We rent finishing equipment to contractors who fit out flats and offices. They can't find enough painters, and filling and painting walls and ceilings overhead wears out those they have. We need a self-driving robot that sprays putty, primer and latex paint on indoor walls and ceilings, carrying its own material.

Our machines get hard use. They are wheeled over thresholds and site ramps, splashed, left uncleaned overnight and returned by people who never read the instructions. A depot fitter must be able to change worn paint parts and damaged running gear without stripping the machine. Rooms are small, so it must move on to the next strip of wall without backing out and turning round. People work nearby: it must stop by itself when it touches someone, and pressure must not stay in the paint line after an emergency stop.

| Need | Target or limit |
|---|---|
| Quantity | 120 a year |
| Purchase price | at most €75,000 |
| Clear doorway to pass | 900 × 2,000 mm |
| Mass without material (site hoists) | at most 650 kg |
| Thresholds and ramps, loaded | 15 mm, 8° |
| Travel speed | at least 0.5 m/s |
| Ceiling heights, walls and ceiling sprayed | 2.4 to 2.8 m |
| Lowest gun position on a wall | at most 150 mm above the floor |
| Sideways gun travel from one standing place | at least 1.0 m |
| Gun speed along the wall | at least 0.4 m/s |
| Load at the gun besides its own weight (hose, recoil) | 2 kg |
| Material carried | at least 50 L |
| Delivery | at least 4 L/min at 25 MPa |
| Work per charge, gun open a third of the time | 4 h |
| Charging | our existing 48 V chargers |
| Protection | IP54 |

# The design

**What the doorway and the ceiling ask**

The doorway fixes the body: under 900 mm wide and 2,000 mm high, yet the gun must work close under a 2.8 m ceiling. I allow 590 kg empty and 100 kg for 60 L of putty, so the running gear is sized for 690 kg.

**Getting along the wall**

Two driven wheels with castors would be cheapest. But the body is about 830 × 780 mm, a diagonal of 1.14 m, and it would have to swing that round twice for each new strip. Mecanum wheels move sideways, but their rollers suit neither thresholds nor dried putty. I choose four wheels that each steer ±135° and drive.

The tyre is 160 mm, with the motor in the hub. Its flange is 120 mm across, so it clears the floor by 20 mm and a threshold by 5. On the 8° ramp, 942 N of slope and about 135 N of rolling drag ask 1,077 × 0.08 / 4 = 22 N·m a wheel; the motor gives 45. With the load spread evenly, a wheel climbing 15 mm unaided takes 1,692 N × 47 mm = 79 N·m, against a 120 peak. At 75 rpm the robot does 0.63 m/s.

A crossed-roller ring carries each wheel's load, so the steering gearhead sees only the pinion's tooth load. Turning on the spot needs roughly 18 N·m; 23 N·m through 36:90 teeth gives 57.5 before losses. A slip ring takes the motor's leads across the axis. Six M8 screws hold a module. They lie in the open front recess and on the open rear of the chassis, so the fitter can lower a damaged one out. Its slip ring's lead still runs unbroken to the cabinet and needs a plug beside the module.

**Height without a tall mast**

To bring the arm close under a 2.8 m ceiling, a single-stage mast would have to be about 2.5 m tall. Two stages of 1,100 mm fold to 1,780 mm, the top of the cable chain.

One motor could raise both stages through a reeved belt, and would save a motor. But the stages then rise together, and under a 2.4 m ceiling the 1,735 mm moving mast touches after 665 mm, leaving the level gun at 2.11 m. Driven separately, the carriage goes up first and the gun reaches 2.23 m. I pay for the second motor.

Both stages share rails, belt and idlers. The lower one lifts about 65 kg, or 640 N; 45 N·m on a 30.6 mm pulley radius gives 1,470 N. The upper lifts about 30 kg, or 295 N, against 785. Each runs at 480 mm/s and has a spring brake.

The fixed columns are steel box section welded to a 7.94 mm plate. Their rail seats are milled after welding, because weld heat would pull them out of line. The moving columns are aluminium extrusion, to spare the lower motor. A stretched band, a roll-up blind and a folded shield keep spray off rails and belts.

**An arm that doesn't lift itself**

A traverse alone gives 540 mm. An arm alone, pivoted at the middle and long enough for 600 mm each side, would stick out 185 mm when laid sideways. A 540 mm traverse with a 330 mm upper arm gives ±600 mm and stows within the base's outline.

Swing and yaw turn about vertical axes, so on a level floor their motors carry no weight. I estimate 2.6 kg·m² at full stretch: 26 N·m at 10 rad/s², against 50. The traverse belt pulls 6 / 0.0191 = 314 N, ample for about 15 kg.

The forearm hangs below the upper arm, and its last axis turns the gun round a 340 mm radius. With the carriage at the bottom and that axis 436 mm up, the gun covers 96 to 776 mm without any lift.

Pitch is the tight axis. Two kilograms at the tip, 395 mm from the axis, make 7.8 N·m; the 0.96 kg gun adds 3.4, and the twist joint with its links and swivel about 2.7. That is 14 N·m of the 15 available. Twist needs about 11.

A bought six-axis arm might take a third of the price. I build four joints in two sizes from bought strain-wave gears, frameless motors and brakes, in turned aluminium housings, with the same rotor shaft in all four. A live swivel on each axis keeps the paint hose from twisting.

**Pressure**

A 20 mm plunger with a 50 mm stroke at 300 rpm gives 4.7 L/min. An 18 mm plunger would give 3.8, too little. At 25 MPa a 25 mm one would push 12.3 kN, beyond the 12 kN that the gearhead's output bearing takes, and that bearing is also the crank's main bearing. The 20 mm plunger pushes 7.9 kN, or 8.5 at the 27 MPa relief setting. Peak torque is 203 N·m against 250.

The crank is one piece of 42CrMo4. At relief its 25 mm pin sees 8,480 N × 11.5 mm / 1,534 mm³ = 64 MPa. Two 10 mm dowels take the thrust on the pump head, at 54 MPa each.

Packing and plunger are what rental use wears out. At the end of the stroke the plunger's button stands clear of the crosshead guide, so head, packing and plunger come off forwards together. The fitter removes the front cover, the hose elbows and four M8 screws. A bypass valve that opens without current lets the pressure go when the safety relay drops.

The hopper is rolled and welded 304, with a spun cone and a 210 mm opening for an arm and a brush.

**Making 120 a year within the price**

Moulds and castings would have few machines to pay for them. Chassis, cabinet, doors and sheet brackets are laser-cut, bent where needed, and powder coated. The joints' housings and the pump's working parts are turned or milled from stock. The tooling that I accept is extrusion dies and the cone's mandrel.

**Power, cables, assembly**

Four 48 V, 30 Ah modules hold 5.76 kWh, one behind a hatch on each side, all below about 250 mm to keep weight low. Cables rise through the deck into the cabinet, then run with the hose through three chains; the arm's cable crosses its joints in free loops.

Assembly starts with the welded chassis, wheel modules, batteries and deck. Pump, cabinet and hopper follow, then the fixed mast, built on the bench, the moving mast, carriage, traverse and arm.

**Check against the brief**

- Doorway: met, at 830 mm over the bumper and 1,780 mm high. That leaves 35 mm a side, so it must creep through.
- Mass: 590 kg by estimate, too near 650 to count as met. The parts' masses have to be added up, with the scanner and edges still to come, and the robot weighed; if it's over, the 12.7 mm chassis plate must be lightened.
- Ramp and speed: met by calculation, with 22 of 45 N·m a wheel on 8°, and 0.63 m/s against 0.5.
- Threshold: with the load spread evenly the torque is enough, but the tyres' grip on a 15 mm edge is to be tested. There is no suspension, so on a rough floor one wheel may lose contact. Another can then carry half the weight and needs 159 N·m to climb unaided, against 120; unless the other wheels' push is shown to make that up, one axle must pivot.
- Ceilings: met for reach, as the lifts could take the level gun to 776 + 2,200 = 2,976 mm. The arm's cable loop stands 170 mm above the level gun, so the last strip needs the gun tilted up; its finish is to be tested. For the ceiling itself, the loop keeps the tip about 310 mm away.
- Lowest gun position: met, 96 mm.
- Sideways travel: met, 1,200 mm, but not in one sweep. At a constant distance from the wall, the arm lies to the right for one half and to the left for the other, and the 120 mm between them need the gun turned aside on its last axis.
- Gun speed: met, 480 mm/s up and 600 mm/s across.
- Gun load: to be tested, at rest and in motion. By estimate pitch uses 14 of its 15 N·m, and the contact edges on wrist and gun must fit into what is left.
- Material: met, about 70 L to the brim. Buckets must clear a sill 1.41 m up, which is high for full ones. Lifting them can strain a back or end in a dropped bucket, so each robot comes with a transfer pump, which stands by the bucket on the floor and fills the hopper through a hose hooked over the sill; it has to be tried with putty and adds to the price.
- Delivery: 4.7 L/min by displacement. Putty through the 30° cone, 12 mm valve seats and 1/4 inch hose is to be tested.
- Four hours: at an average of 1.2 kW, 4.8 h; to be tested. With the gun always open, about two.
- Charging: to be tested. The batteries are 48 V, but the chargers' end voltage must suit LFP cells, and each battery has its own socket. The buyer has still to give that voltage.
- IP54: missed as drawn. The riser's 80 mm bush is open round its cables to the chassis's underside and needs a split seal; then to be tested, above all at the filtered vents.
- Stop on touch: missed at full speed. The brakes hold 45 N·m a wheel, kept low against tipping, and need at least 60 mm to stop; the bumper stands 15 mm proud, and 35 mm under the doors. There the chassis plate carries it 20 mm further forward, because the stop button would otherwise reach 13 mm past its face and the selectors 3 mm. At the body's edge the flush valve's spout would reach 29 mm past it and the lever 20 mm, so the valve sits 36 mm further in. Nothing on the mast or arm senses touch. Near people it must creep. Only the wall side has a safety-rated scanner. A second one must cover the door side, placed so that it and the navigation scanner don't shade each other, and through a safety controller both must hold the robot near people to a speed, still to be measured, at which it stops within the bumper's give, and before hard parts behind its face touch: the rangefinders' hoods stand only 3 mm behind it, the spout and the stop button 7 mm. Moving mast, carriage and arm need contact edges and must slow down as the wheels do, so that every drive stops within the edges' give.
- Pressure after a stop: released by the bypass valve; to be tested with putty, also after a night uncleaned. If it sets in the line, the robot must demand a flush before it shuts down.
- Price: not costed, so €75,000 isn't shown; parts and labour have to be priced. Shared lift parts, own joints and cut sheet serve it.

Two more tests matter: sway at full height, where the blocks on each rail are only 193 mm apart between centres, and hose life at the 50 mm bends in two chains. The hose's maker must rate it for that radius, or those chains need a larger one.

The model that follows doesn't yet have the second safety scanner, the safety controller, the contact edges, the transfer pump, the riser's split seal or the plugs for the slip rings' leads; they and the transfer pump's trial with putty hold up release.

design.py (build123d, millimetres) builds the pieces and their assembly, and ends with product, the parts list, where each made piece names the folder of its shop programs. Its other words: bodies: what moves as one, the first standing still; joins: how the copies of a body hold; joints: a tree, each at 0 in the pose drawn; stops: copies that meet at the end of a range; loops: pins that close a linkage; couples: gears, screws, belts and cables; rolls: how it runs on the floor; cables: drawn only; order: each copy with the way it comes from, and how far; show: about six seconds of the product at work; along: threaded on before the wire is fixed; yearly: how many are made in a year; spec: the ratings, loads, sizes and flows of such a product; drives: what moves each axis; tools: tool points with their payload; tolerances: datums, sizes and fits that matter, by piece. Part 1 of 6:

FILE: design.py
"""Indoor spraying robot: four steered wheels, a two-stage lift, a traverse, a four-axis arm and an airless pump.

x runs to the right, y from the doors to the wall that is sprayed, z up from the floor.
"""
import functools
import math
from collections import defaultdict, namedtuple
from contextlib import contextmanager

from build123d import *


# ---------------------------------------------------------------- stock, materials, finishes
THIN, SKIN, PANEL, SHEET, HEAVY = 1.52, 1.9, 2.28, 3.04, 4.76
PLATE_6, PLATE_8, PLATE_10, PLATE_13 = 6.35, 7.94, 9.53, 12.7
STEEL, DEEP_STEEL, STAINLESS, ALUMINIUM = "mild steel S235", "steel DC01", "stainless steel 304", "aluminium 6061-T6"
CYAN, GREY, BLACK, BRIGHT = "#70e2f7 paint", "#4c4d53 paint", "#26262a paint", "stainless steel"
PITCH = {2.5: 0.45, 3: 0.5, 4: 0.7, 5: 0.8, 6: 1, 8: 1.25, 10: 1.5, 12: 1.75}
CLEAR = {2.5: 2.9, 3: 3.4, 4: 4.5, 5: 5.5, 6: 6.6, 8: 9, 10: 11, 12: 13.5}
CAP_HEAD = {2.5: 4.5, 3: 5.5, 4: 7, 5: 8.5, 6: 10, 8: 13, 10: 16, 12: 18}
BUTTON_HEAD = {3: 5.7, 4: 7.6, 5: 9.5, 6: 10.5, 8: 14, 10: 17.5}
CLINCH_HOLE, WASHER_T = {4: 5.4, 6: 8.7}, {10: 2}
SEAT_TIGHT = 0.015  # an N7 seat under its bearing
HEX_KEY = {2.5: 2, 3: 2.5, 4: 3, 5: 4, 6: 5, 8: 6, 10: 8, 12: 10}

# ---------------------------------------------------------------- modelling aids
CUT = Mode.SUBTRACT
HERE = Location()
WAYS = {"+x": (1, 0, 0), "-x": (-1, 0, 0), "+y": (0, 1, 0), "-y": (0, -1, 0), "+z": (0, 0, 1), "-z": (0, 0, -1)}
Bore = namedtuple("Bore", "kind d at way depth through pitch head")  # a machined hole: drill, tap, ream or a bought male thread
PIECES, OPEN_BORES, LAST_SECTION = {}, [], []


def piece(name, **entry):
    """Lists a piece, keeps its machined holes and turned section with it, and sets it on a datum of its own."""
    def register(build):
        @functools.cache
        @functools.wraps(build)
        def make():
            OPEN_BORES.append([])
            shape, bores = build(), OPEN_BORES.pop()
            box = shape.bounding_box()
            datum = Vector(*(0 if low - 30 < 0 < high + 30 else round(low) for low, high in zip(box.min, box.max)))
            with BuildPart() as part:
                with Locations(-datum):
                    add(shape)
            solid = part.part
            solid.datum, solid.bores = datum, [b._replace(at=b.at - datum) for b in bores]
            solid.section = [(p.X, p.Y - datum.Z) for p in LAST_SECTION]
            threads = [{"male": b.kind == "male", "d": b.d, "pitch": b.pitch, "from": b.at, "to": b.at + b.way * b.depth} for b in solid.bores if b.pitch]
            if threads and ("bought" in entry or any(b.pitch and b.d > 12 for b in bores)):
                PIECES[name]["threads"] = threads
            return solid
        make.piece, PIECES[name] = name, entry
        return make
    return register


def made(name, material, finish):
    return piece(name, folder=name.lower().replace(" ", "_"), material=material, finish=finish)


def bought(name, sold_as, finish, material="steel", grams=None):
    return piece(name, bought=sold_as, finish=finish, material=material, **({"grams": grams} if grams else {}))


def both(size, middle=0):
    return middle - size, middle + size


def grid(us, vs):
    return [(u, v) for u in us for v in vs]


def row(count, pitch, middle=0):
    return [middle + (k - (count - 1) / 2) * pitch for k in range(count)]


def polar(radius, degrees, at=(0, 0)):
    return at[0] + radius * math.cos(math.radians(degrees)), at[1] + radius * math.sin(math.radians(degrees))


def ring(d, count, start=0, at=(0, 0)):
    return [polar(d / 2, start + k * 360 / count, at) for k in range(count)]


def on(side, level, points=((0, 0),)):
    """Places on the face that looks toward side; points give the other two coordinates in the order x, y, z."""
    k = "xyz".index(side[1])
    return [Plane((*p[:k], level, *p[k:]), x_dir=(0, 1, 0) if k == 0 else (1, 0, 0), z_dir=WAYS[side]).location for p in points]


def sunk(places, depth):
    return [place * Pos(0, 0, -depth) for place in places]


def upright(y):
    """The plane across the robot at y, sketched in x and z; it looks toward the doors."""
    return Plane.XZ.offset(-y)


def block(xs, ys, zs, mode=Mode.ADD):
    with Locations((sum(xs) / 2, sum(ys) / 2, sum(zs) / 2)):
        Box(abs(xs[1] - xs[0]), abs(ys[1] - ys[0]), abs(zs[1] - zs[0]), mode=mode)


def rod(d, zs, places=(HERE,), mode=Mode.ADD):
    with Locations(*(place * Pos(0, 0, sum(zs) / 2) for place in places)):
        Cylinder(d / 2, abs(zs[1] - zs[0]), mode=mode)


def hexagon(flats, zs, place=HERE, mode=Mode.ADD):
    with BuildSketch(Plane(place).offset(min(zs))) as section:
        RegularPolygon(flats / 2, 6, major_radius=False)
    extrude(section.sketch, amount=abs(zs[1] - zs[0]), mode=mode)


def rounds(d, points, mode=CUT):
    with Locations(*points):
        Circle(d / 2, mode=mode)


def panel(xs, ys, radius=0, mode=Mode.ADD):
    with Locations((sum(xs) / 2, sum(ys) / 2)):
        sizes = abs(xs[1] - xs[0]), abs(ys[1] - ys[0])
        RectangleRounded(*sizes, radius, mode=mode) if radius else Rectangle(*sizes, mode=mode)


def turned(*corners):
    """Revolves a half section about z. A corner is (diameter, z) or (diameter, z, chamfer)."""
    points = [Vector(c[0] / 2, c[1]) for c in corners]
    outline = []
    for k, (corner, point) in enumerate(zip(corners, points)):
        neighbours = points[k - 1], points[(k + 1) % len(points)]
        outline += [point + (n - point).normalized() * corner[2] for n in neighbours] if len(corner) > 2 else [point]
    LAST_SECTION[:] = outline
    with BuildSketch(Plane.XZ) as section:
        Polygon(*outline, align=None)
    revolve(section.sketch, Axis.Z)


def folded(path, thickness, length, plane=Plane.XY, radius=None):
    """Bent sheet, extruded along the plane's normal: path is one face, and the metal lies to its left."""
    radius, points = radius or thickness, [Vector(*p) for p in path]
    ways = [(b - a).normalized() for a, b in zip(points, points[1:])]
    lefts = [Vector(-w.Y, w.X) for w in ways]
    mitres = [lefts[0], *((a + b) / (1 + a.dot(b)) for a, b in zip(lefts, lefts[1:])), lefts[-1]]
    backs = [p + m * thickness for p, m in zip(points, mitres)]
    with BuildSketch(plane) as section:
        Polygon(*points, *backs[::-1], align=None)
        for point, back, before, after in zip(points[1:], backs[1:], ways, ways[1:]):
            outer, inner = (point, back) if before.cross(after).Z > 0 else (back, point)
            fillet(section.vertices().sort_by_distance(inner)[0], radius)
            fillet(section.vertices().sort_by_distance(outer)[0], radius + thickness)
    extrude(section.sketch, amount=length, dir=plane.z_dir)


def note(kind, d, places, depth, through=True, pitch=None, head=None):
    OPEN_BORES[-1] += [Bore(kind, d, p.position, -Plane(p).z_dir, depth, through, pitch, head) for p in places]


def drill_point(d, places):
    with Locations(*places):
        Cone(0, d / 2, 0.3 * d, align=(Align.CENTER, Align.CENTER, Align.MAX), mode=CUT)


def drill(d, places, depth, through=True, head=None):
    rod(d, (-depth, 0), places, CUT)
    if not through:
        drill_point(d, sunk(places, depth))
    note("drill", d, places, depth, through, head=head)


def ream(d, places, depth, through=True):
    rod(d, (-depth, 0), places, CUT)
    if not through:
        rod(d - 0.2, (-depth - 1.5, 0), places, CUT)
        drill_point(d - 0.2, sunk(places, depth + 1.5))
    note("ream", d, places, depth, through)


def tap(size, places, depth, through=True, pitch=None):
    pitch = pitch or PITCH[size]
    rod(size, (-depth, 0), places, CUT)
    if not through:
        rod(size - pitch, (-depth - 2.5 * pitch, 0), places, CUT)
        drill_point(size - pitch, sunk(places, depth + 2.5 * pitch))
    note("tap", size, places, depth, through, pitch)


def counterbore(size, places, depth, sink=None):
    head = CAP_HEAD[size] + 1, sink or size + 0.5
    rod(head[0], (-head[1], 0), places, CUT)
    drill(CLEAR[size], places, depth, head=head)


def countersink(size, places, depth):
    with Locations(*places):
        Cone(size / 2, 1.12 * size, 0.62 * size, align=(Align.CENTER, Align.CENTER, Align.MAX), mode=CUT)
    drill(CLEAR[size], places, depth, head=(2.24 * size, None))


def threaded_stud(size, pitch, places, length):
    rod(size, (-length, 0), places)
    note("male", size, places, length, pitch=pitch)


def spur_teeth(module, teeth, backlash):
    """The outline of a 20 degree involute gear with a tooth on +x."""
    pitch, angle = module * teeth / 2, math.radians(20)
    base, root, tip = pitch * math.cos(angle), pitch - 1.25 * module, pitch + module

    def half(radius):
        roll = math.acos(min(base / radius, 1))
        return math.degrees((math.pi * module / 2 - backlash) / (2 * pitch) + math.tan(angle) - angle - math.tan(roll) + roll)

    edges, step = [], 360 / teeth
    for k in range(teeth):
        up, down = ([polar(r, k * step + side * half(r)) for r in (root, pitch, tip)][::-side] for side in (-1, 1))
        gap = [down[2], polar(root, (k + 0.5) * step), polar(root, (k + 1) * step - half(root))]
        edges += [Edge.make_three_point_arc(*arc) for arc in (up, [up[2], polar(tip, k * step), down[0]], down, gap)]
    return Face(Wire(edges))


# ---------------------------------------------------------------- standard parts
def screw_shape(standard, size, length):
    shank, key = [(0, -length), (size, -length, 0.1 * size)], HEX_KEY[size if standard == "ISO4762" else max(size - 1, 2.5) if size < 7 else size - 2]
    with BuildPart() as screw:
        if standard == "ISO4762":
            top = size
            turned(*shank, (size, 0), (CAP_HEAD[size], 0), (CAP_HEAD[size], top, 0.08 * size), (0, top))
        elif standard == "ISO7380":
            top, head = 0.55 * size, BUTTON_HEAD[size]
            turned(*shank, (size, 0), (head, 0), (head, 0.15 * top), (0.85 * head, 0.55 * top), (0.5 * head, top), (0, top))
        else:
            top = 0
            turned(*shank, (size, -0.62 * size), (2.24 * size, 0), (0, 0))
        hexagon(key, (top - 0.4 * size, top), mode=CUT)
    return screw.part


@functools.cache
def make_screw(standard, size, length, locked):  # those of cabinet units, junction boxes and rangefinders go without thread lock
    name = {"ISO4762": "Cap screw", "ISO7380": "Button screw", "ISO10642": "Countersunk screw"}[standard]

    @piece(f"{name} M{size}x{length}" + ", thread lock" * locked, bought=f"{standard} M{size}x{length}", finish="blackened steel")
    def make():
        return screw_shape(standard, size, length)
    return make


def bearing_ring(bore, outside, width, outer):
    race = bore + 0.32 * (outside - bore)
    with BuildPart() as race_ring:
        if outer:
            turned((race + 0.2, 0.3), (outside - 3, 0.3), (outside - 3, 0), (outside, 0), (outside, width), (outside - 3, width), (outside - 3, width - 0.3), (race + 0.2, width - 0.3))
        else:
            turned((bore, 0), (race, 0), (race, width), (bore, width))
    return race_ring.part


def standoff(size, outside, length):
    with BuildPart() as post:
        rod(outside, (0, length))
        rod(size, (0, length), mode=CUT)
    return post.part


def clinch_holes(places, thickness):
    rod(CLINCH_HOLE[4], (-thickness, 0), places, CUT)


def clinch_nut(size, outside, height):
    with BuildPart() as nut:
        turned((size, -0.9), (CLINCH_HOLE[size], -0.9), (CLINCH_HOLE[size], 0), (outside, 0), (outside, height), (size, height))
    return nut.part


@piece("Clinch nut M4", bought="CLINCH M4")
def make_clinch_nut():
    return clinch_nut(4, 7.9, 2)


@piece("Clinch nut M6", bought="CLINCH M6")
def make_large_clinch_nut():
    return clinch_nut(6, 11, 4)


@piece("Washer M10", bought="ISO7089 M10")
def make_large_washer():
    return standoff(10.5, 20, WASHER_T[10])


def dowel(d, length=12):
    with BuildPart() as pin:
        turned((0, 0), (d, 0, d / 10), (d, length, d / 10), (0, length))
    return pin.part


@bought("Shaft washer", "ISO7093 M6 wide washer 6.4 x 24 x 2", "zinc steel")
def make_shaft_washer():
    with BuildPart() as washer:
        turned((6.4, 0), (24, 0), (24, 2), (6.4, 2))
    return washer.part


# Planetary servo gearheads: square frame, pilot, bolt circle, screw, keyed shaft and its key.
Gearhead = namedtuple("Gearhead", "frame pilot circle screw shaft key")
HEAD_60, HEAD_90 = Gearhead(60, 50, 70, 5, 14, 5), Gearhead(90, 80, 100, 6, 20, 6)


def key_top(head):
    return head.shaft / 2 + 0.4 * head.key


def keyed_bore(head, zs):
    rod(head.shaft, zs, mode=CUT)
    block((0, key_top(head) + 0.3), both(head.key / 2), zs, CUT)


def servo_case(head, head_length, motor_frame, length, plug_from_end=25):
    """Gearhead and servo motor behind a mounting face at z = 0; the plug stands toward +y."""
    with BuildPart() as case:
        for frame, zs in ((head.frame, (-head_length, 0)), (motor_frame, (-length, -head_length))):
            with BuildSketch(Plane.XY.offset(zs[0])) as section:
                Rectangle(frame, frame)
                chamfer(section.vertices(), frame / 14)
            extrude(amount=zs[1] - zs[0])
        rod(head.pilot, (0, 3))
        rod(head.shaft + 6.2, (-10.1, 3), mode=CUT)
        tap(head.screw, on("+z", 0, ring(head.circle, 4, 45)), 16)
        corners, heads = (on("+z", 0, ring(share * motor_frame, 4, 45)) for share in (1.2, 1.14))
        rod(motor_frame / 4, (-length, -length + 8), corners, CUT)  # scallops for the tie screws
        rod(motor_frame / 9, (-length + 3, -length + 8), heads)
        rod(motor_frame / 18, (-length + 3, -length + 6), heads, CUT)
        rod(motor_frame / 14, (-length, -length + 2), on("+z", 0, grid(both(0.26 * motor_frame), both(0.42 * motor_frame))), CUT)  # the encoder cover's screws
        block(both(16), (motor_frame / 2, head.frame / 2 + 7), both(15, plug_from_end - length))
    return case.part


def servo_shaft(head, shoulder, length):
    with BuildPart() as shaft:
        turned((0, -10), (head.shaft + 6, -10), (head.shaft + 6, shoulder), (head.shaft, shoulder), (head.shaft, length, 0.5), (0, length))
        block((0, key_top(head)), both(head.key / 2), (shoulder + 2, length - 2))
        tap(6, on("+z", length), 14)
    return shaft.part


# ================================================================ base
HALF_W, HALF_D = 400, 365
CORNER_R, SKIRT_Z, BUMPER_Z, BUMPER_D = 50, (50, 270), 283, 20
NOSE = 20  # under the doors the chassis plate carries the bumper forward, past the stop button
CHASSIS_W, CHASSIS_D = HALF_W - SKIN, HALF_D - SKIN
CHASSIS_TOP, DECK_TOP = 292, 402
CHASSIS_UNDER, DECK_UNDER = CHASSIS_TOP - PLATE_13, DECK_TOP - PLATE_13
BEVEL, MAST_Y = 49, 15
TRACK, WHEELBASE = 596, 530
MODULES = [Pos(x, y) * Rot(0, 0, 180 * (x < 0)) for x, y in grid(both(TRACK / 2), both(WHEELBASE / 2))]
KING_CIRCLE, KING_PILOT, STEER_CENTRES = 138, 40, 126
KING_SCREWS = ring(KING_CIRCLE, 6, 30)
BRACKET_SCREWS = grid([-STEER_CENTRES], both(52))
RISER_HOLE, RISER_HOLE_D = (-60, -50), 90  # cable way from the base to the cabinet
MAST_FOOT_SCREWS = grid(both(165), (42, 72))
MAST_DECK_SCREWS = grid((-165, -45, 165), [DECK_TOP - PLATE_13 / 2])
RANGEFINDERS = grid(both(100), [335])
RANGEFINDER_SCREWS = grid(both(26), [0])
REAR_SCANNER, REAR_SCANNER_HOLE = (0, 312), (0, 252)
REAR_SCANNER_SCREWS, BLIND_Y, BLIND_SCREWS = grid(both(43), both(43, REAR_SCANNER[1])), 216, grid(both(150), [252])

# A battery bay on each side
BAYS = [Rot(0, 0, a) * Pos(0, -(CHASSIS_W if a % 180 else CHASSIS_D)) for a in (0, 90, 180, 270)]
OPENING_X, OPENING_Z, HATCH_GAP = 111, (71, 258), 1.5
HATCH_HINGES, HATCH_LATCH = (221, 108), (68, 187.5)
SKIRT_EDGE, FRAME_X, FRAME_EAR_Z = 132, 150, 248
END_SKIRT_SCREWS = grid([140], (84, 165, 246)) + grid((204, 334), [260])
SIDE_SKIRT_SCREWS = grid([140], (60, 165, 260)) + grid((204, 295), [260])
KEEPER_SCREWS = grid([116], both(6, HATCH_LATCH[1]))
TRAY_X, TRAY_Y, TRAY_FLOOR, TRAY_NOTCH = 128, (38, 258), 92, (80, 215)
BATTERY_X, BATTERY_H, BATTERY_SCREWS, BATTERY_PLUG = 97, 160, grid(both(70), [77.5]), (-30, 20, 108)

# Hinge and swing-handle latch, as they sit on a front face at y = 0
HINGE_H, HINGE_LEAF, HINGE_T, KNUCKLE, HINGE_SCREW, HINGE_OPENS = 40, 18, 4, 9, (11.5, 11), 110
LATCH_W, LATCH_H, LATCH_DROP, LATCH_BARREL, LATCH_SCREWS = 29, 119, 38, 20, (-30, -80)
CAM_Y, CAM_REACH, CAM_SQUARE, CAM_Z, CAM_RAMP = 24.1, 52, 8, (-12, 18), (13, 3.5)  # the ramp's run and rise

# Scanner recess and deck
RECESS_FLAT, RECESS_END = (60, -275), (396, -95)
POST, POST_SCREW_Z = 30, both(39, 341)
SIDE_POST, REAR_POST, FRONT_POST = (CHASSIS_W - POST / 2, -55), (205, MAST_Y - SKIN - POST / 2), (90, -215)
DECK_POSTS = [Pos(s * x, y) * Rot(0, 0, turn[s < 0]) for (x, y), turn in ((SIDE_POST, (0, 180)), (REAR_POST, (90, 90)), (FRONT_POST, (90, 90))) for s in (1, -1)]
POST_TOPS = [(p.position.X, p.position.Y) for p in DECK_POSTS]
SCANNER_Y, SCANNER_TOP, SCANNER_BOTTOM = -323, DECK_UNDER - PLATE_8, 301
SCANNER_SCREWS, SCANNER_PLATE_SCREWS = grid(both(35), both(35, SCANNER_Y)), grid(both(51), both(25, SCANNER_Y))
SCANNER_CABLE = (0, SCANNER_Y + 43, 370)
CABINET_SCREWS = grid((-340, -140), (-290, -40)) + [(-20, -290)]
PUMP_MOUNTS = [(355, -305), (376, -110), (122, -60), (122, -195)]


def mirrored(points):
    return [(s * x, z) for s in (1, -1) for x, z in points]


def hinge_screws(side):
    return on("-y", 0, grid([side * HINGE_SCREW[0]], both(HINGE_SCREW[1])))


def hinge_holes(hinges, side):
    return [hinge * screw for hinge in hinges for screw in hinge_screws(side)]


def latch_screws(latch):
    return [(latch[0], latch[1] + z) for z in LATCH_SCREWS]


HATCH_HINGE_PLACES = [Pos(-OPENING_X + HATCH_GAP / 2, 0, z) for z in HATCH_HINGES]


@made("Chassis plate", STEEL, GREY)
def make_chassis_plate():
    with BuildPart() as plate:
        with BuildSketch(Plane.XY.offset(CHASSIS_UNDER)):
            panel(both(CHASSIS_W), (-CHASSIS_D - NOSE, CHASSIS_D), CORNER_R - SKIN)
            rounds(KING_PILOT + 0.4, grid(both(TRACK / 2), both(WHEELBASE / 2)))
            rounds(RISER_HOLE_D, [RISER_HOLE])
            rounds(16, [REAR_SCANNER_HOLE, *((x, y - 55) for x, y in RANGEFINDERS)])
        extrude(amount=PLATE_13)
        drill(CLEAR[8], [m * s for m in MODULES for s in on("+z", CHASSIS_TOP, KING_SCREWS)], PLATE_13)
        tap(8, [m * s for m in MODULES for s in on("+z", CHASSIS_TOP, BRACKET_SCREWS)], PLATE_13)
        tap(10, on("+z", CHASSIS_TOP, MAST_FOOT_SCREWS), PLATE_13)
        tap(5, [Pos(*r) * s for r in RANGEFINDERS for s in on("+z", CHASSIS_TOP, RANGEFINDER_SCREWS)], PLATE_13)
        tap(5, on("+z", CHASSIS_TOP, REAR_SCANNER_SCREWS + BLIND_SCREWS), PLATE_13)
    return plate.part


def hatch_frame(skirt_screws):
    ear = skirt_screws[-1][0] + 11
    with BuildPart() as frame:
        with BuildSketch(upright(0)):
            panel(both(FRAME_X), (SKIRT_Z[0], CHASSIS_UNDER))
            panel(both(ear), (FRAME_EAR_Z, CHASSIS_UNDER))
            panel(both(OPENING_X), OPENING_Z, 9, CUT)
        extrude(amount=-HEAVY)
        tap(4, on("-y", 0, mirrored(skirt_screws)) + hinge_holes(HATCH_HINGE_PLACES, -1), HEAVY)
        drill(CLEAR[3], on("-y", 0, KEEPER_SCREWS), HEAVY)
    return frame.part


@made("End frame", STEEL, GREY)
def make_end_frame():
    return hatch_frame(END_SKIRT_SCREWS)


@made("Side frame", STEEL, GREY)
def make_side_frame():
    return hatch_frame(SIDE_SKIRT_SCREWS)


@made("Battery tray", STEEL, GREY)
def make_battery_tray():
    outer, under, lip = TRAY_X + SHEET, TRAY_FLOOR - SHEET, TRAY_Y[0] + 3 * SHEET
    with BuildPart() as tray:
        folded([(outer, CHASSIS_UNDER), (outer, under), (-outer, under), (-outer, CHASSIS_UNDER)][::-1], SHEET, TRAY_Y[1] - lip, upright(TRAY_Y[1]), radius=4)
        folded([(lip + 10, TRAY_FLOOR), (TRAY_Y[0], TRAY_FLOOR), (TRAY_Y[0], TRAY_FLOOR - 26)], SHEET, 2 * BATTERY_X, Plane.YZ.offset(-BATTERY_X), radius=4)
        block(both(outer), TRAY_NOTCH, (CHASSIS_UNDER - 26, CHASSIS_UNDER), CUT)  # cable way from the wheel module
        drill(CLINCH_HOLE[6], on("-y", TRAY_Y[0], BATTERY_SCREWS), SHEET)
    return tray.part


GUIDE_STRIPS = [Pos(0, 0, TRAY_FLOOR + HEAVY / 2) * Rot(0, turn, 0) for turn in (0, 180)]


@made("Battery guide", STEEL, GREY)
def make_battery_guide():  # its flared end leads the battery in
    edge, front = BATTERY_X + 1, TRAY_Y[0] + 12
    with BuildPart() as strip:
        with BuildSketch():
            Polygon((edge + 8, front), (edge + 14, front), (edge + 14, TRAY_Y[1]), (edge, TRAY_Y[1]), (edge, front + 30), align=None)
        extrude(amount=HEAVY / 2, both=True)
    return strip.part


@bought("Battery", "LFP battery module 48 V 30 Ah with BMS protection, thermistor, fuse and charge socket", "#2f3a4a paint", grams=15500)
def make_battery():
    face, top = TRAY_Y[0] - 2, TRAY_FLOOR + BATTERY_H
    with BuildPart() as battery:
        block(both(BATTERY_X), (face, TRAY_Y[1]), (TRAY_FLOOR, top))
        block(both(BATTERY_X - 15), (face, TRAY_Y[0]), (OPENING_Z[0] + 1, TRAY_FLOOR))
        block(both(55), (face, face + 22), (top - 55, top - 25), CUT)  # grip
        rod(30, (-8, 0), on("-y", face, [(-60, 135)]), CUT)  # charge socket
        block(both(22, BATTERY_PLUG[0] + 22), (10, face), both(12.5, BATTERY_PLUG[2]))  # power plug
        drill(CLEAR[6], on("-y", face, BATTERY_SCREWS), 2)
    return battery.part


@made("Hatch", STEEL, GREY)
def make_hatch():
    with BuildPart() as hatch:
        with BuildSketch(upright(0)):
            panel(both(OPENING_X - HATCH_GAP), (OPENING_Z[0] + HATCH_GAP, OPENING_Z[1] - HATCH_GAP), 9 - HATCH_GAP)
            rounds(LATCH_BARREL + 0.4, [HATCH_LATCH])
        extrude(amount=-HEAVY)
        drill(CLEAR[4], on("-y", 0, latch_screws(HATCH_LATCH)), HEAVY)
        tap(4, hinge_holes(HATCH_HINGE_PLACES, 1), HEAVY)
    return hatch.part


@made("Hatch keeper", ALUMINIUM, "aluminium")
def make_hatch_keeper():  # stops the hatch in front, and takes the cam behind
    with BuildPart() as keeper:
        block((OPENING_X - 6, OPENING_X + 14), (HEAVY, CAM_Y - 0.6), both(12.5, HATCH_LATCH[1]))
        tap(3, on("-y", HEAVY, KEEPER_SCREWS), 9, through=False)
    return keeper.part


def hinge_leaf(side, stop=False):
    axis = [Pos(0, -KNUCKLE / 2)]
    knuckles = [both(HINGE_H / 4)] if side > 0 else [(s * (HINGE_H / 4 + 0.1), s * HINGE_H / 2) for s in (1, -1)]
    with BuildPart() as leaf:
        block((side * (KNUCKLE / 2 + 0.3), side * HINGE_LEAF), (-HINGE_T, 0), both(HINGE_H / 2))
        fillet(leaf.edges().filter_by(Axis.Y).group_by(Axis.X)[-(side > 0)], 3)
        for zs in knuckles:
            rod(KNUCKLE - 0.2, zs, axis)
            block((0, side * KNUCKLE), (-HINGE_T, -0.5), zs)
        if stop:
            with BuildSketch(Plane(axis[0]).offset(-HINGE_H / 4)) as lug:
                with Locations(Rot(0, 0, HINGE_OPENS - 180) * Pos(0, HINGE_T - KNUCKLE / 2)):
                    Polygon((0, 0), (6.3, 0), (6.3, 2), (0, 4), align=None)
            extrude(lug.sketch, amount=HINGE_H / 2)
        rod(4.04 if side > 0 else 4, both(HINGE_H / 2), axis, CUT if side > 0 else Mode.ADD)
        countersink(4, sunk(hinge_screws(side), -HINGE_T), HINGE_T)
    return leaf.part


@bought("Hinge fixed leaf", "butt hinge 40 x 36, die-cast, with stop at 110 degrees", "#515256 paint", "zinc")
def make_hinge_fixed_leaf():
    return hinge_leaf(-1)


@bought("Hinge moving leaf", "butt hinge 40 x 36, die-cast, with stop at 110 degrees", "#515256 paint", "zinc")
def make_hinge_moving_leaf():
    return hinge_leaf(1, stop=True)


@bought("Door hinge fixed leaf", "butt hinge 40 x 36, die-cast, 180 degrees", "#515256 paint", "zinc")
def make_door_hinge_fixed_leaf():
    return hinge_leaf(-1)


@bought("Door hinge moving leaf", "butt hinge 40 x 36, die-cast, 180 degrees", "#515256 paint", "zinc")
def make_door_hinge_moving_leaf():
    return hinge_leaf(1)


FLAP_HINGE = "torque hinge 40 x 36, die-cast, 1.5 N m of friction, with stop at 110 degrees"


@bought("Flap hinge fixed leaf", FLAP_HINGE, "#515256 paint", "zinc")
def make_flap_hinge_fixed_leaf():
    return hinge_leaf(-1)


@bought("Flap hinge moving leaf", FLAP_HINGE, "#515256 paint", "zinc")
def make_flap_hinge_moving_leaf():
    return hinge_leaf(1, stop=True)


@bought("Latch housing", "quarter-turn handle latch 119 x 29 with lock and detent", "#515256 paint", "zinc")
def make_latch_housing():
    with BuildPart() as housing:
        with BuildSketch(upright(0)):
            panel(both(LATCH_W / 2), both(LATCH_H / 2, -LATCH_DROP), 8)
        extrude(amount=6)
        chamfer(housing.edges().group_by(Axis.Y)[0], 2)
        block(both(8), (-9, -6), (-88, -66))  # lock
        block(both(1), (-9, -7), (-78, -71), CUT)
        block(both(5), (-7, -6), (-94, -90))  # thumb rest
        rod(LATCH_BARREL, (0, CAM_Y - 0.1), on("+y", 0))
        rod(12.1, (-6, CAM_Y), on("+y", 0), CUT)
        tap(4, on("+y", 0, grid([0], LATCH_SCREWS)), 5.8)
    return housing.part


@bought("Latch handle", "quarter-turn handle latch 119 x 29 with lock and detent", "#5c5d61 paint", "zinc")
def make_latch_handle():
    with BuildPart() as handle:
        with BuildSketch(upright(-6.1)):
            panel(both(8), (-64, 0))
            Circle(8)
        extrude(amount=3.5)
        rod(12, (-6.1, CAM_Y), on("+y", 0))
        block(both(CAM_SQUARE / 2), (CAM_Y, CAM_Y + 4.4), both(CAM_SQUARE / 2))
        tap(5, on("+y", CAM_Y + 4.4), 9)
    return handle.part


@made("Latch cam", "structural steel S355", "zinc steel")
def make_latch_cam():  # the ramp on its leading edge draws the door on to its gasket
    (run, rise), edge = CAM_RAMP, CAM_Z[1]
    with BuildPart() as cam:
        with BuildSketch(upright(CAM_Y)):
            panel((-12, CAM_REACH), CAM_Z, 6)
            Rectangle(CAM_SQUARE + 0.2, CAM_SQUARE + 0.2, mode=CUT)
        extrude(amount=-HEAVY)
        with BuildSketch(Plane.YZ):
            Polygon((CAM_Y, edge - run), (CAM_Y + rise, edge), (CAM_Y, edge), align=None)
        extrude(amount=CAM_REACH, both=True, mode=CUT)
    return cam.part


@bought("Cam washer", "ISO7093 M5 wide washer 5.3 x 15 x 1.2", "zinc steel")
def make_cam_washer():
    return standoff(5.3, 15, 1.2)


def skirt_screws(hand):
    """On the corner to the right (hand 1) or left (-1) of the front hatch."""
    return on("-y", -HALF_D, [(hand * x, z) for x, z in END_SKIRT_SCREWS]) + on("+x" if hand > 0 else "-x", hand * HALF_W, [(-y, z) for y, z in SIDE_SKIRT_SCREWS])


def skirt_corner(hand):
    path = [(hand * SKIRT_EDGE, -HALF_D), (hand * HALF_W, -HALF_D), (hand * HALF_W, -SKIRT_EDGE)][::hand]
    with BuildPart() as corner:
        folded(path, SKIN, SKIRT_Z[1] - SKIRT_Z[0], Plane.XY.offset(SKIRT_Z[0]), radius=CORNER_R - SKIN)
        rod(CLEAR[4] + 0.5, (-SKIN, 0), skirt_screws(hand), CUT)
    return corner.part


@made("Right skirt corner", DEEP_STEEL, GREY)
def make_right_skirt_corner():
    return skirt_corner(1)


@made("Left skirt corner", DEEP_STEEL, GREY)
def make_left_skirt_corner():
    return skirt_corner(-1)


@bought("Bumper", "safety edge switch 24 V, EPDM profile 20, closed loop, self-adhesive", "#47484a rubber", "rubber EPDM", 1100)
def make_bumper():
    reach = 5
    with BuildPart() as bumper:
        with BuildSketch(Plane.XY.offset(BUMPER_Z)) as loop:
            RectangleRounded(2 * (HALF_W + reach), 2 * (HALF_D + reach) + NOSE, CORNER_R + reach)
        with BuildSketch(Plane.XZ) as section:
            with Locations((HALF_W + reach, BUMPER_Z)):
                Circle(BUMPER_D / 2)
            panel((0, CHASSIS_W), both(BUMPER_D, BUMPER_Z), mode=CUT)
        sweep(section.sketch, loop.wire().moved(Pos(0, 0, BUMPER_Z)))
    return bumper.part


@made("Recess wall", STEEL, GREY)
def make_recess_wall():
    (x, y), (end_x, end_y) = RECESS_FLAT, RECESS_END
    with BuildPart() as wall:
        folded([(-end_x, end_y), (-x, y), (x, y), (end_x, end_y)], SHEET, DECK_UNDER - CHASSIS_TOP, Plane.XY.offset(CHASSIS_TOP), radius=4)
        rod(12, (-SHEET, 0), on("-y", y, [SCANNER_CABLE[::2]]), CUT)
    return wall.part


@made("Deck post", STEEL, GREY)
def make_deck_post():
    with BuildPart() as post:
        block(both(POST / 2), both(POST / 2), (CHASSIS_TOP, DECK_UNDER))
        tap(8, on("+z", DECK_UNDER), 16, through=False)
        tap(4, on("+x", POST / 2, grid([0], POST_SCREW_Z)), 6.5, through=False)
    return post.part


SIDE_COVER_SCREWS = on("+x", HALF_W, grid([SIDE_POST[1]], POST_SCREW_Z)) + on("+y", MAST_Y, grid([REAR_POST[0]], POST_SCREW_Z))
SIDE_COVERS = [HERE, Pos(0, 0, sum(POST_SCREW_Z)) * Rot(0, 180, 0)]


@made("Side cover", DEEP_STEEL, GREY)
def make_side_cover():
    with BuildPart() as cover:
        folded([(HALF_W, RECESS_END[1] - 2), (HALF_W, MAST_Y), (185, MAST_Y)], SKIN, 96, Plane.XY.offset(CHASSIS_TOP + 1))
        rod(CLEAR[4] + 0.5, (-SKIN, 0), SIDE_COVER_SCREWS, CUT)
    return cover.part


@made("Deck", STEEL, GREY)
def make_deck():
    side = [(HALF_W - BEVEL, -HALF_D), (HALF_W, BEVEL - HALF_D), (HALF_W, MAST_Y)]
    with BuildPart() as deck:
        with BuildSketch(Plane.XY.offset(DECK_UNDER)):
            Polygon(*side, *[(-x, y) for x, y in side[::-1]], align=None)
            rounds(RISER_HOLE_D, [RISER_HOLE])
        extrude(amount=PLATE_13)
        countersink(8, on("+z", DECK_TOP, POST_TOPS), PLATE_13)
        tap(8, on("+z", DECK_TOP, CABINET_SCREWS + PUMP_MOUNTS), PLATE_13)
        tap(5, on("-z", DECK_UNDER, SCANNER_PLATE_SCREWS), 7.5, through=False)
        tap(8, on("+y", MAST_Y, MAST_DECK_SCREWS), 16, through=False)
    return deck.part


@made("Scanner plate", ALUMINIUM, GREY)
def make_scanner_plate():
    with BuildPart() as plate:
        with BuildSketch(Plane.XY.offset(SCANNER_TOP)):
            panel(both(59), both(42, SCANNER_Y), 5)
        extrude(amount=PLATE_8)
        drill(CLEAR[5], on("-z", SCANNER_TOP, SCANNER_PLATE_SCREWS), PLATE_8)
        tap(4, on("-z", SCANNER_TOP, SCANNER_SCREWS), PLATE_8)
    return plate.part


@bought("Scanner", "laser scanner, 3D lidar 360 degrees, 24 V 14 W, Ethernet", "#4a4b4f paint", "aluminium", 450)
def make_scanner():
    axis, foot, window = [Pos(0, SCANNER_Y)], SCANNER_TOP - 6, (317, 352)
    with BuildPart() as scanner:
        with BuildSketch(Plane.XY.offset(foot)):
            panel(both(42), both(42, SCANNER_Y), 7)
        extrude(amount=SCANNER_TOP - foot)
        rod(70, (SCANNER_BOTTOM + 8, foot), axis)
        rod(56, (SCANNER_BOTTOM, window[0]), axis)
        for zs, count, reach in (((window[1], foot), 20, 41), ((SCANNER_BOTTOM, window[0] - 2), 24, 39)):  # cooling fins
            with BuildSketch(Plane(origin=(0, SCANNER_Y, zs[0]))):
                with PolarLocations(reach - 7, count, 180 / count):
                    Rectangle(14, 3.5)
            extrude(amount=zs[1] - zs[0])
        rod(12, (-10, 0), on("+y", SCANNER_CABLE[1], [SCANNER_CABLE[::2]]))
        drill(CLEAR[4], on("-z", foot, SCANNER_SCREWS), 6)
    return scanner.part


@bought("Rangefinder", "laser distance sensor 24 V 2 W for the wall, with a spray hood and an exchangeable window", "#2d5fa8 plastic", "ABS", 160)
def make_rangefinder():
    with BuildPart() as sensor:
        block(both(18), both(22), (0, 48))
        block(both(33), both(10), (0, 4))
        block(both(18), (22, 42), (4, 48))  # hood
        block(both(16), (22, 42), (6, 46), CUT)
        rod(12, (-2, 0), on("+y", 22, grid([0], (16, 34))), CUT)
        drill(CLEAR[5], on("+z", 4, RANGEFINDER_SCREWS), 4)
    return sensor.part


@bought("Safety scanner", "safety laser scanner 275 degrees, 24 V 4 W, protective field 3 m, two safety outputs", "#f0c419 paint", "aluminium", 670)
def make_safety_scanner():  # watches the side of the wall, the mast and the arm
    x, y = REAR_SCANNER
    with BuildPart() as scanner:
        with BuildSketch():
            RectangleRounded(100, 100, 7)
        extrude(amount=6)
        with BuildSketch():
            RectangleRounded(74, 74, 14)
        extrude(amount=50)
        turned((0, 50), (60, 50), (74, 76), (74, 80, 1), (0, 80))
        drill(CLEAR[5], on("+z", 6, [(u - x, v - y) for u, v in REAR_SCANNER_SCREWS]), 6)
    return scanner.part


# ================================================================ wheel module
# Its frame has z on the steering axis and +x outward
WHEEL_D, TYRE_W, HUB_D, BAND_D = 160, 52, 130, 138
AXLE = Pos(0, 0, WHEEL_D / 2) * Rot(0, 90, 0)
SLEW_BORE, SLEW_D, SLEW_H, SLEW_CIRCLES = 55, 120, 15, (65, 105)
KING_UNDER = CHASSIS_UNDER - 20
SLEW_TOP = KING_UNDER - 1
SLEW_UNDER = SLEW_TOP - SLEW_H
GEAR_Z = (SLEW_UNDER - 17, SLEW_UNDER + 3)
GEAR_MODULE, GEAR_TEETH, PINION_TEETH, BACKLASH = 2, 90, 36, 0.15
KING_BEARING_SCREWS, GEAR_BEARING_SCREWS = ring(SLEW_CIRCLES[0], 8, 22.5), ring(SLEW_CIRCLES[1], 8)
KING_BORE, SLIP_RING_Z, SLIP_RING_SCREWS = 36, (205, CHASSIS_UNDER - 2), grid([0], both(11))
DRIVE_CHEEK, IDLE_CHEEK, DRIVE_R, IDLE_R, CHEEK_NECK = (31, 61), (-50, -28), 60, 55, 40
DRIVE_CHEEK_SCREWS, IDLE_CHEEK_SCREWS = grid([43], both(24)), grid([-39], both(24))
HUB_MOTOR_D, HUB_MOTOR_SCREWS, HUB_SCREWS, HUB_FACE = 96, ring(108, 6, 30), ring(54, 6), -13
STUB_D, STUB_BEARING_D, STUB_BEARING = 20, 42, (-42, -30)
STEER_FACE, STEER_BRACKET_T, BRACKET_HALF, STEER_LENGTH = 209, 12, (61, 43), 150
STEER_MOTOR, WHEEL_CABLE_Z = Pos(-STEER_CENTRES, 0, STEER_FACE), 185
PINION_TURN = Rot(0, 0, 180 / PINION_TEETH)
TYRE = "polyurethane tyre 160 x 52 on a steel band, bore 130"  # set on its hub with retaining compound
SLEW = "crossed roller slewing bearing 55 x 120 x 15, sealed"  # RU85, eight holes in each ring
SLIP_RING = "slip ring 35 mm, 3 x 15 A for a motor, 2 x 2 A for its brake and 6 for its encoder, IP65"
# Motors of 1.3 and 0.64 N m behind 40:1. Brake and drive stop a wheel with 45 N m at most: full, and downhill on 10 degrees, the robot tips at about 85
HUB_DRIVE = "wheel hub servo gearmotor 48 V 400 W, 45 N m at its output, planetary gearhead, spring brake of 45 N m at the output, encoder, IP66"
STEER_DRIVE = "servo gearmotor 48 V 200 W, 23 N m at its output, planetary gearhead, multi-turn absolute encoder, IP65"


@made("King post", "steel C45", "zinc steel")
def make_king_post():
    top, bottom, flange = CHASSIS_UNDER + 10, SLEW_TOP - 6, KING_CIRCLE + 18
    with BuildPart() as post:
        turned((0, top), (KING_PILOT, top, 1), (KING_PILOT, CHASSIS_UNDER), (flange, CHASSIS_UNDER, 0.5), (flange, KING_UNDER, 0.5), (76, KING_UNDER), (76, SLEW_TOP),
               (SLEW_BORE - 0.03, SLEW_TOP), (SLEW_BORE - 0.03, bottom, 0.8), (KING_BORE, bottom), (KING_BORE, SLIP_RING_Z[1]), (0, SLIP_RING_Z[1]))
        counterbore(4, on("+z", top, SLIP_RING_SCREWS), top - SLIP_RING_Z[1])
        tap(8, on("+z", CHASSIS_UNDER, KING_SCREWS), CHASSIS_UNDER - KING_UNDER)
        counterbore(5, on("+z", CHASSIS_UNDER, KING_BEARING_SCREWS), CHASSIS_UNDER - SLEW_TOP, 6)
        drill(13, on("-x", -flange / 2, [(0, CHASSIS_UNDER - 10.5)]), flange / 2 - 12)  # cable way
    return post.part


@bought("Slip ring", SLIP_RING, "aluminium", "aluminium", 160)
def make_slip_ring():
    low, high = SLIP_RING_Z
    with BuildPart() as stator:
        turned((20.1, low), (KING_BORE - 1, low), (KING_BORE - 1, high, 0.8), (0, high), (0, low + 30), (20.1, low + 30))
        tap(4, on("+z", high, SLIP_RING_SCREWS), 8, through=False)
    return stator.part


@bought("Slip ring rotor", SLIP_RING, "black plastic", "PA6", 40)
def make_slip_ring_rotor():  # its cable spout is pushed into the drive cheek, which turns it
    with BuildPart() as rotor:
        rod(20, (WHEEL_CABLE_Z - 10, SLIP_RING_Z[0] + 29.9))
        rod(16.05, (0, DRIVE_CHEEK[0] + 8), on("+x", 0, [(0, WHEEL_CABLE_Z)]))
    return rotor.part


@bought("Slewing inner ring", SLEW, "steel")
def make_slewing_inner_ring():
    with BuildPart() as inner:
        turned((SLEW_BORE, SLEW_UNDER), (84, SLEW_UNDER), (84, SLEW_TOP), (SLEW_BORE, SLEW_TOP))
        tap(5, on("+z", SLEW_TOP, KING_BEARING_SCREWS), SLEW_H)
    return inner.part


@bought("Slewing outer ring", SLEW, "steel")
def make_slewing_outer_ring():
    with BuildPart() as outer:
        turned((84.2, SLEW_UNDER), (SLEW_D, SLEW_UNDER), (SLEW_D, SLEW_TOP), (84.2, SLEW_TOP))
        counterbore(5, on("+z", SLEW_TOP, GEAR_BEARING_SCREWS), SLEW_H)
    return outer.part


@made("Steering gear", "steel C45", "blackened steel")
def make_steering_gear():
    (under, top), tip = GEAR_Z, GEAR_MODULE * (GEAR_TEETH + 2)
    with BuildPart() as gear:
        turned((KING_BORE + 2, under), (tip + 2, under), (tip + 2, top), (SLEW_D + 0.04, top, 0.5), (SLEW_D + 0.04, SLEW_UNDER), (88, SLEW_UNDER), (88, SLEW_UNDER - 1), (KING_BORE + 2, SLEW_UNDER - 1))
        extrude(Pos(0, 0, under) * spur_teeth(GEAR_MODULE, GEAR_TEETH, BACKLASH), amount=top - under, dir=(0, 0, 1), mode=Mode.INTERSECT)
        tap(5, on("+z", SLEW_UNDER, GEAR_BEARING_SCREWS), SLEW_UNDER - under)
        counterbore(8, on("+z", SLEW_UNDER, DRIVE_CHEEK_SCREWS + IDLE_CHEEK_SCREWS), SLEW_UNDER - under, 9.5)
    return gear.part


@made("Steering pinion", "steel C45", "blackened steel")
def make_steering_pinion():
    width = GEAR_Z[1] - GEAR_Z[0]
    with BuildPart() as pinion:
        extrude(spur_teeth(GEAR_MODULE, PINION_TEETH, BACKLASH), amount=width, dir=(0, 0, 1))
        keyed_bore(HEAD_60, (0, width))
    return pinion.part


@made("Steering bracket", ALUMINIUM, "aluminium")
def make_steering_bracket():
    height = CHASSIS_UNDER - STEER_FACE
    with BuildPart() as bracket:
        with BuildSketch(Plane.YZ.offset(-31)):
            panel(both(BRACKET_HALF[0]), (0, height))
            panel(both(BRACKET_HALF[1]), (STEER_BRACKET_T, height), mode=CUT)
        extrude(amount=62)
        rod(HEAD_60.pilot + 0.1, (0, STEER_BRACKET_T), mode=CUT)
        drill(CLEAR[5], on("-z", 0, ring(HEAD_60.circle, 4, 45)), STEER_BRACKET_T)
        drill(CLEAR[8], on("-z", 0, [(0, y) for _, y in BRACKET_SCREWS]), height)
    return bracket.part


@bought("Steering motor", STEER_DRIVE, "#2a2b2e paint", "aluminium", 2100)
def make_steering_motor():
    return servo_case(HEAD_60, 65, 58, STEER_LENGTH)


@bought("Steering motor shaft", STEER_DRIVE, "steel")
def make_steering_motor_shaft():
    return servo_shaft(HEAD_60, GEAR_Z[0] - STEER_FACE, GEAR_Z[1] - STEER_FACE - 0.5)


def fork_cheek(zs, radius, screws):
    """In the axle's frame, where -x is up."""
    top = WHEEL_D / 2 - GEAR_Z[0]
    with BuildPart() as cheek:
        with BuildSketch(Plane.XY.offset(zs[0])):
            Circle(radius)
            Polygon((0, -radius), (0, radius), (top, CHEEK_NECK), (top, -CHEEK_NECK), align=None)
        extrude(amount=zs[1] - zs[0])
        tap(8, on("-x", top, [(y, x) for x, y in screws]), 20, through=False)
    return cheek.part


@made("Drive cheek", ALUMINIUM, BLACK)
def make_drive_cheek():
    thickness = DRIVE_CHEEK[1] - DRIVE_CHEEK[0]
    with BuildPart() as cheek:
        add(fork_cheek(DRIVE_CHEEK, DRIVE_R, DRIVE_CHEEK_SCREWS))
        rod(HUB_MOTOR_D + 0.1, DRIVE_CHEEK, mode=CUT)
        tap(5, on("+z", DRIVE_CHEEK[1], HUB_MOTOR_SCREWS), 14, through=False)
        drill(16, on("+z", DRIVE_CHEEK[1], [(WHEEL_D / 2 - WHEEL_CABLE_Z, 0)]), thickness)
    return cheek.part


@made("Idle cheek", ALUMINIUM, BLACK)
def make_idle_cheek():
    with BuildPart() as cheek:
        add(fork_cheek(IDLE_CHEEK, IDLE_R, IDLE_CHEEK_SCREWS))
        rod(STUB_BEARING_D - SEAT_TIGHT, (STUB_BEARING[0], IDLE_CHEEK[1]), mode=CUT)
        rod(STUB_BEARING_D - 6, (STUB_BEARING[0] - 3, IDLE_CHEEK[1]), mode=CUT)
    return cheek.part


@bought("Wheel motor", HUB_DRIVE, BLACK, "aluminium", 4600)
def make_wheel_motor():
    seat = DRIVE_CHEEK[1]
    with BuildPart() as motor:
        turned((0, 0), (70.2, 0), (70.2, HUB_FACE + 4), (HUB_MOTOR_D, HUB_FACE + 4, 2), (HUB_MOTOR_D, seat), (2 * DRIVE_R, seat), (2 * DRIVE_R, seat + 10, 1), (84, seat + 10), (68, seat + 19), (0, seat + 19))
        counterbore(5, on("+z", seat + 10, HUB_MOTOR_SCREWS), 10)
    return motor.part


@bought("Wheel motor flange", HUB_DRIVE, "steel")
def make_wheel_motor_flange():
    with BuildPart() as flange:
        turned((0, -0.1), (70, -0.1), (70, HUB_FACE, 0.5), (0, HUB_FACE))
        tap(6, on("-z", HUB_FACE, HUB_SCREWS), 11)
    return flange.part


@made("Wheel hub", "steel C45", "blackened steel")
def make_wheel_hub():
    rim, web, (end, shoulder) = TYRE_W / 2, HUB_FACE + 2, STUB_BEARING
    with BuildPart() as hub:
        turned((0, end), (STUB_D + 0.01, end, 0.8), (STUB_D + 0.01, shoulder), (26, shoulder), (26, -rim), (HUB_D - 0.1, -rim, 1), (HUB_D - 0.1, rim),
               (BAND_D - 2, rim), (BAND_D - 2, rim + 2.5, 0.5), (HUB_MOTOR_D + 8, rim + 2.5, 1), (HUB_MOTOR_D + 8, web), (70.05, web, 0.5), (70.05, HUB_FACE), (0, HUB_FACE))
        counterbore(6, on("-z", -rim, HUB_SCREWS), rim + HUB_FACE, 7)
    return hub.part


@bought("Tyre band", TYRE, "blackened steel")
def make_tyre_band():
    return standoff(HUB_D, BAND_D, TYRE_W)


@bought("Tyre", TYRE, "#232326 rubber", "TPU")
def make_tyre():
    with BuildPart() as tyre:
        turned((BAND_D, -TYRE_W / 2), (WHEEL_D, -TYRE_W / 2, 2.5), (WHEEL_D, TYRE_W / 2, 2.5), (BAND_D, TYRE_W / 2))
        with Locations(*(Rot(0, 0, 20 * k + 10) * Pos(WHEEL_D / 2, 0, s * 13) * Rot(s * 20, 0, 0) for k in range(18) for s in (1, -1))):
            Box(3, 2.5, 16, mode=CUT)  # tread
    return tyre.part


@piece("Stub bearing inner", bought="BEARING 6004")
def make_stub_bearing_inner():
    return bearing_ring(STUB_D, STUB_BEARING_D, 12, outer=False)


@piece("Stub bearing outer", bought="BEARING 6004")
def make_stub_bearing_outer():
    return bearing_ring(STUB_D, STUB_BEARING_D, 12, outer=True)


# ================================================================ cabinet
CABINET_X, CABINET_Y, CABINET_TOP, CABINET_BEVEL = (-380, 20), (-343, 10), 1645, 37
WALL_TOP, FLANGE_Y, REAR_FLANGE = CABINET_TOP - SKIN, CABINET_Y[1] - SKIN, 26
LOWER_DOOR, UPPER_DOOR, DOOR_CLIP, DOOR_RETURN = (405, 997), (1001, 1610), 47, 19.5
HINGE_Y, DOOR_HINGES, DOOR_LATCHES = -290, ((513, 888), (1118, 1493)), ((-41.5, 767), (-41.5, 1348))

DOOR_HINGE_PLACES = [[Pos(-HALF_W, HINGE_Y, z) * Rot(0, 0, -90) for z in pair] for pair in DOOR_HINGES]
VENT, VENT_PITCH, VENT_Z, DOOR_VENT_X, COVER_VENT_X = (45, 4), (66.3, 24.5), 520, -175.5, 183
OPENING_W, OPENING_H, OPENING_MIDDLES, SEAL_W = 312, 520, grid([DOOR_VENT_X], (701, 1285)), 12
BUTTON_PANEL, PANEL_CLIP, BUTTON_PITCH, BUTTON_MIDDLE = ((-311, -72), (1294, 1510)), 28, (59, 69), (-193.5, 1403)
BUTTONS = [(x, z) for z in row(3, BUTTON_PITCH[1], BUTTON_MIDDLE[1])[::-1] for x in row(3, BUTTON_PITCH[0], BUTTON_MIDDLE[0])]
SMALL_BUTTON, BUTTON_THREADS, PILOT_HOLE = 6, (22, 16), (-127.5, 1280)
TRIM_X, TRIM_FOOT, TRIM_SCREWS = (1, 15), 676, grid([8], (700, 880, 1060, 1240, 1440))
SIDE_PANEL_STUDS, SHELF_Z, SHELF_HOLE = grid((-240, -40), (450, 1040, 1565)), 996, (-180, -190)
BACK_SCREWS = grid((CABINET_X[0] + 15, CABINET_X[1] - 15), row(4, 385, 1022))
FANS, FAN_SCREWS, FAN_T = grid((-255, -120), [520]), [(-52.5, -52.5), (52.5, 52.5)], 25
FAN_HOLES = [(y + u, z + v) for y, z in FANS for u, v in FAN_SCREWS]
GLANDS = {**{lead: (-35, z) for lead, z in zip(("phase U", "phase V", "phase W", "encoder"), row(4, 36, 554))}, "relief": (-187, 612),
          "trunk": (-14, 1392), "carriage": (-14, 1422), "sensor": (-14, 1560)}  # in the right wall
REAR_STOP = (-310, 1595)
LAMP, ANTENNA, DUCT = (-330, -255), (-336, -130), (-203, -190)
DUCT_D, DUCT_Z, DUCT_END, DUCT_SCREWS = 52, 1676, -81, grid([DUCT[0]], both(35, DUCT[1]))
DUCT_CABLES = (8, -5), (7, 9)  # diameter and place of the lift motor's two cables

# Electrics, each as x, z, width, height and depth on its mounting plate
Unit = namedtuple("Unit", "places w h d")
MOUNT_X, MOUNT_H, MOUNT_Z, MOUNT_GAP = (-345, -15), 530, (705, 1290), 16
MOUNT_FACE = CABINET_Y[1] - MOUNT_GAP - PANEL
SERVO_DRIVES = Unit(grid(row(6, 54, -180), [870]), 46, 130, 110)
PUMP_DRIVE, RESISTOR, CONTACTORS = Unit([(-80, 690)], 100, 150, 90), Unit([(-312, 690)], 50, 150, 40), Unit(grid((-245, -175), [690]), 55, 70, 60)
MAIN_FUSE, BUS_BLOCKS = Unit([(-312, 530)], 40, 80, 50), Unit(grid((-245, -165), [530]), 66, 60, 50)
CONTROLLER, ROUTER = Unit([(-215, 1450)], 220, 130, 60), Unit([(-60, 1450)], 64, 100, 35)
SAFETY_RELAY, CONVERTER, INCLINOMETER = Unit([(-305, 1270)], 45, 100, 110), Unit([(-230, 1270)], 60, 125, 110), Unit([(-140, 1270)], 45, 45, 25)
LOWER_UNITS, UPPER_UNITS = (SERVO_DRIVES, PUMP_DRIVE, RESISTOR, CONTACTORS, MAIN_FUSE, BUS_BLOCKS), (CONTROLLER, ROUTER, SAFETY_RELAY, CONVERTER, INCLINOMETER)
BOARD_SIZE, BOARD_T, BOARD_AT, BOARD_STANDOFF = (120, 80), 1.6, (-190, 1105), 10
BOARD_HOLES = grid(row(3, BOARD_SIZE[0] / 2 - 5), both(BOARD_SIZE[1] / 2 - 5))
BOARD_PLUGS = {"supply": (-43, 32), "bus": (-40, -32), "outputs": (27.5, -32), "inputs": (27.5, 32)}
BOARD_PLACE = Location(upright(MOUNT_FACE + PANEL - BOARD_STANDOFF)) * Pos(*BOARD_AT)
STANDOFF_D = {3: 4.2, 5: 7.1}


def mount_studs(middle):
    return grid((MOUNT_X[0] + 12, MOUNT_X[1] - 12), both(MOUNT_H / 2 - 12, middle))


def ear_holes(unit):
    return grid([0], both(unit.h / 2 + 7))


def unit_holes(units):
    return on("-y", MOUNT_FACE, [(x + u, z + v) for unit in units for x, z in unit.places for u, v in ear_holes(unit)])


def cabinet_outline(inset, rear):
    (left, right), front, corner = CABINET_X, CABINET_Y[0], CABINET_BEVEL + inset * math.tan(math.pi / 8)
    return [(left + inset, rear), (left + inset, front + corner), (left + corner, front + inset), (right - inset, front + inset), (right - inset, rear)]


def vent_slots(x, y):
    with BuildSketch(upright(y)) as slots:
        with Locations((x, VENT_Z)), GridLocations(*VENT_PITCH, 5, 5):
            SlotOverall(*VENT)
    extrude(slots.sketch, amount=-SKIN, mode=CUT)


@made("Cabinet front", DEEP_STEEL, GREY)
def make_cabinet_front():
    path = [(CABINET_X[0] + REAR_FLANGE, FLANGE_Y), *cabinet_outline(0, FLANGE_Y)[:4]]
    with BuildPart() as front:
        folded(path, SKIN, WALL_TOP - DECK_TOP, Plane.XY.offset(DECK_TOP))
        with BuildSketch(upright(CABINET_Y[0])):
            with Locations(*OPENING_MIDDLES):
                RectangleRounded(OPENING_W, OPENING_H, 12)
        extrude(amount=-SKIN, mode=CUT)
        rod(CLEAR[4] + 0.5, (-SKIN, 0), on("-y", CABINET_Y[0], TRIM_SCREWS), CUT)
        rod(CLEAR[5], (-SKIN, 0), on("-x", CABINET_X[0], SIDE_PANEL_STUDS), CUT)
        clinch_holes(on("+y", FLANGE_Y, BACK_SCREWS[:4]), SKIN)
    return front.part


@made("Cabinet side", DEEP_STEEL, GREY)
def make_cabinet_side():
    right = CABINET_X[1]
    with BuildPart() as side:
        folded([(right, CABINET_Y[0] + SKIN), (right, FLANGE_Y), (right - REAR_FLANGE, FLANGE_Y)], SKIN, WALL_TOP - DECK_TOP, Plane.XY.offset(DECK_TOP))
        rod(112, (-SKIN, 0), on("+x", right, FANS), CUT)
        rod(20.3, (-SKIN, 0), on("+x", right, GLANDS.values()), CUT)
        clinch_holes(on("+x", right, FAN_HOLES) + on("+y", FLANGE_Y, BACK_SCREWS[4:]), SKIN)
    return side.part


@made("Cabinet floor", STEEL, GREY)
def make_cabinet_floor():  # serves as the shelf too
    with BuildPart() as floor:
        with BuildSketch(Plane.XY.offset(DECK_TOP)) as outline:
            Polygon(*cabinet_outline(SKIN, FLANGE_Y - SKIN), align=None)
            fillet(outline.vertices(), 4)
            panel((CABINET_X[0] + REAR_FLANGE + 0.5, CABINET_X[1] - REAR_FLANGE - 0.5), (0, FLANGE_Y - 0.3))  # closes the gap to the back
            rounds(RISER_HOLE_D, [RISER_HOLE, SHELF_HOLE])
            rounds(CLEAR[8] + 1, CABINET_SCREWS)
        extrude(amount=HEAVY)
    return floor.part


@made("Cabinet roof", DEEP_STEEL, GREY)
def make_cabinet_roof():
    with BuildPart() as roof:
        with BuildSketch(Plane.XY.offset(WALL_TOP)):
            Polygon(*cabinet_outline(0, CABINET_Y[1]), align=None)
            rounds(22.3, [LAMP, ANTENNA])
            rounds(DUCT_D - 6, [DUCT])
        extrude(amount=SKIN)
        clinch_holes(on("+z", CABINET_TOP, DUCT_SCREWS), SKIN)
    return roof.part


@made("Cabinet back", DEEP_STEEL, GREY)
def make_cabinet_back():
    with BuildPart() as back:
        with BuildSketch(upright(CABINET_Y[1])):
            panel(CABINET_X, (DECK_TOP + 1, WALL_TOP - 0.5), 3)
            rounds(CLEAR[4] + 1, BACK_SCREWS)
            rounds(BUTTON_THREADS[0] + 0.3, [REAR_STOP])
            rounds(STANDOFF_D[5], [p for z in MOUNT_Z for p in mount_studs(z)])
        extrude(amount=SKIN)
    return back.part


def mounting_plate(middle, units, board_holes=()):
    with BuildPart() as plate:
        with BuildSketch(upright(MOUNT_FACE)):
            panel(MOUNT_X, both(MOUNT_H / 2, middle), 5)
            rounds(CLEAR[5], mount_studs(middle))
            if board_holes:
                rounds(STANDOFF_D[3], board_holes)
        extrude(amount=-PANEL)
        clinch_holes(unit_holes(units), PANEL)
    return plate.part


@made("Lower mounting plate", "galvanised steel DX51D", "zinc steel")
def make_lower_mounting_plate():
    return mounting_plate(MOUNT_Z[0], LOWER_UNITS)


@made("Upper mounting plate", "galvanised steel DX51D", "zinc steel")
def make_upper_mounting_plate():
    return mounting_plate(MOUNT_Z[1], UPPER_UNITS, [(BOARD_AT[0] + x, BOARD_AT[1] + z) for x, z in BOARD_HOLES])


@piece("Plate standoff", bought=f"STANDOFF M5x{MOUNT_GAP}")
def make_plate_standoff():
    return standoff(5, STANDOFF_D[5], MOUNT_GAP)


@piece("Panel standoff", bought=f"STANDOFF M5x{HALF_W + CABINET_X[0]}")
def make_panel_standoff():
    return standoff(5, STANDOFF_D[5], HALF_W + CABINET_X[0])
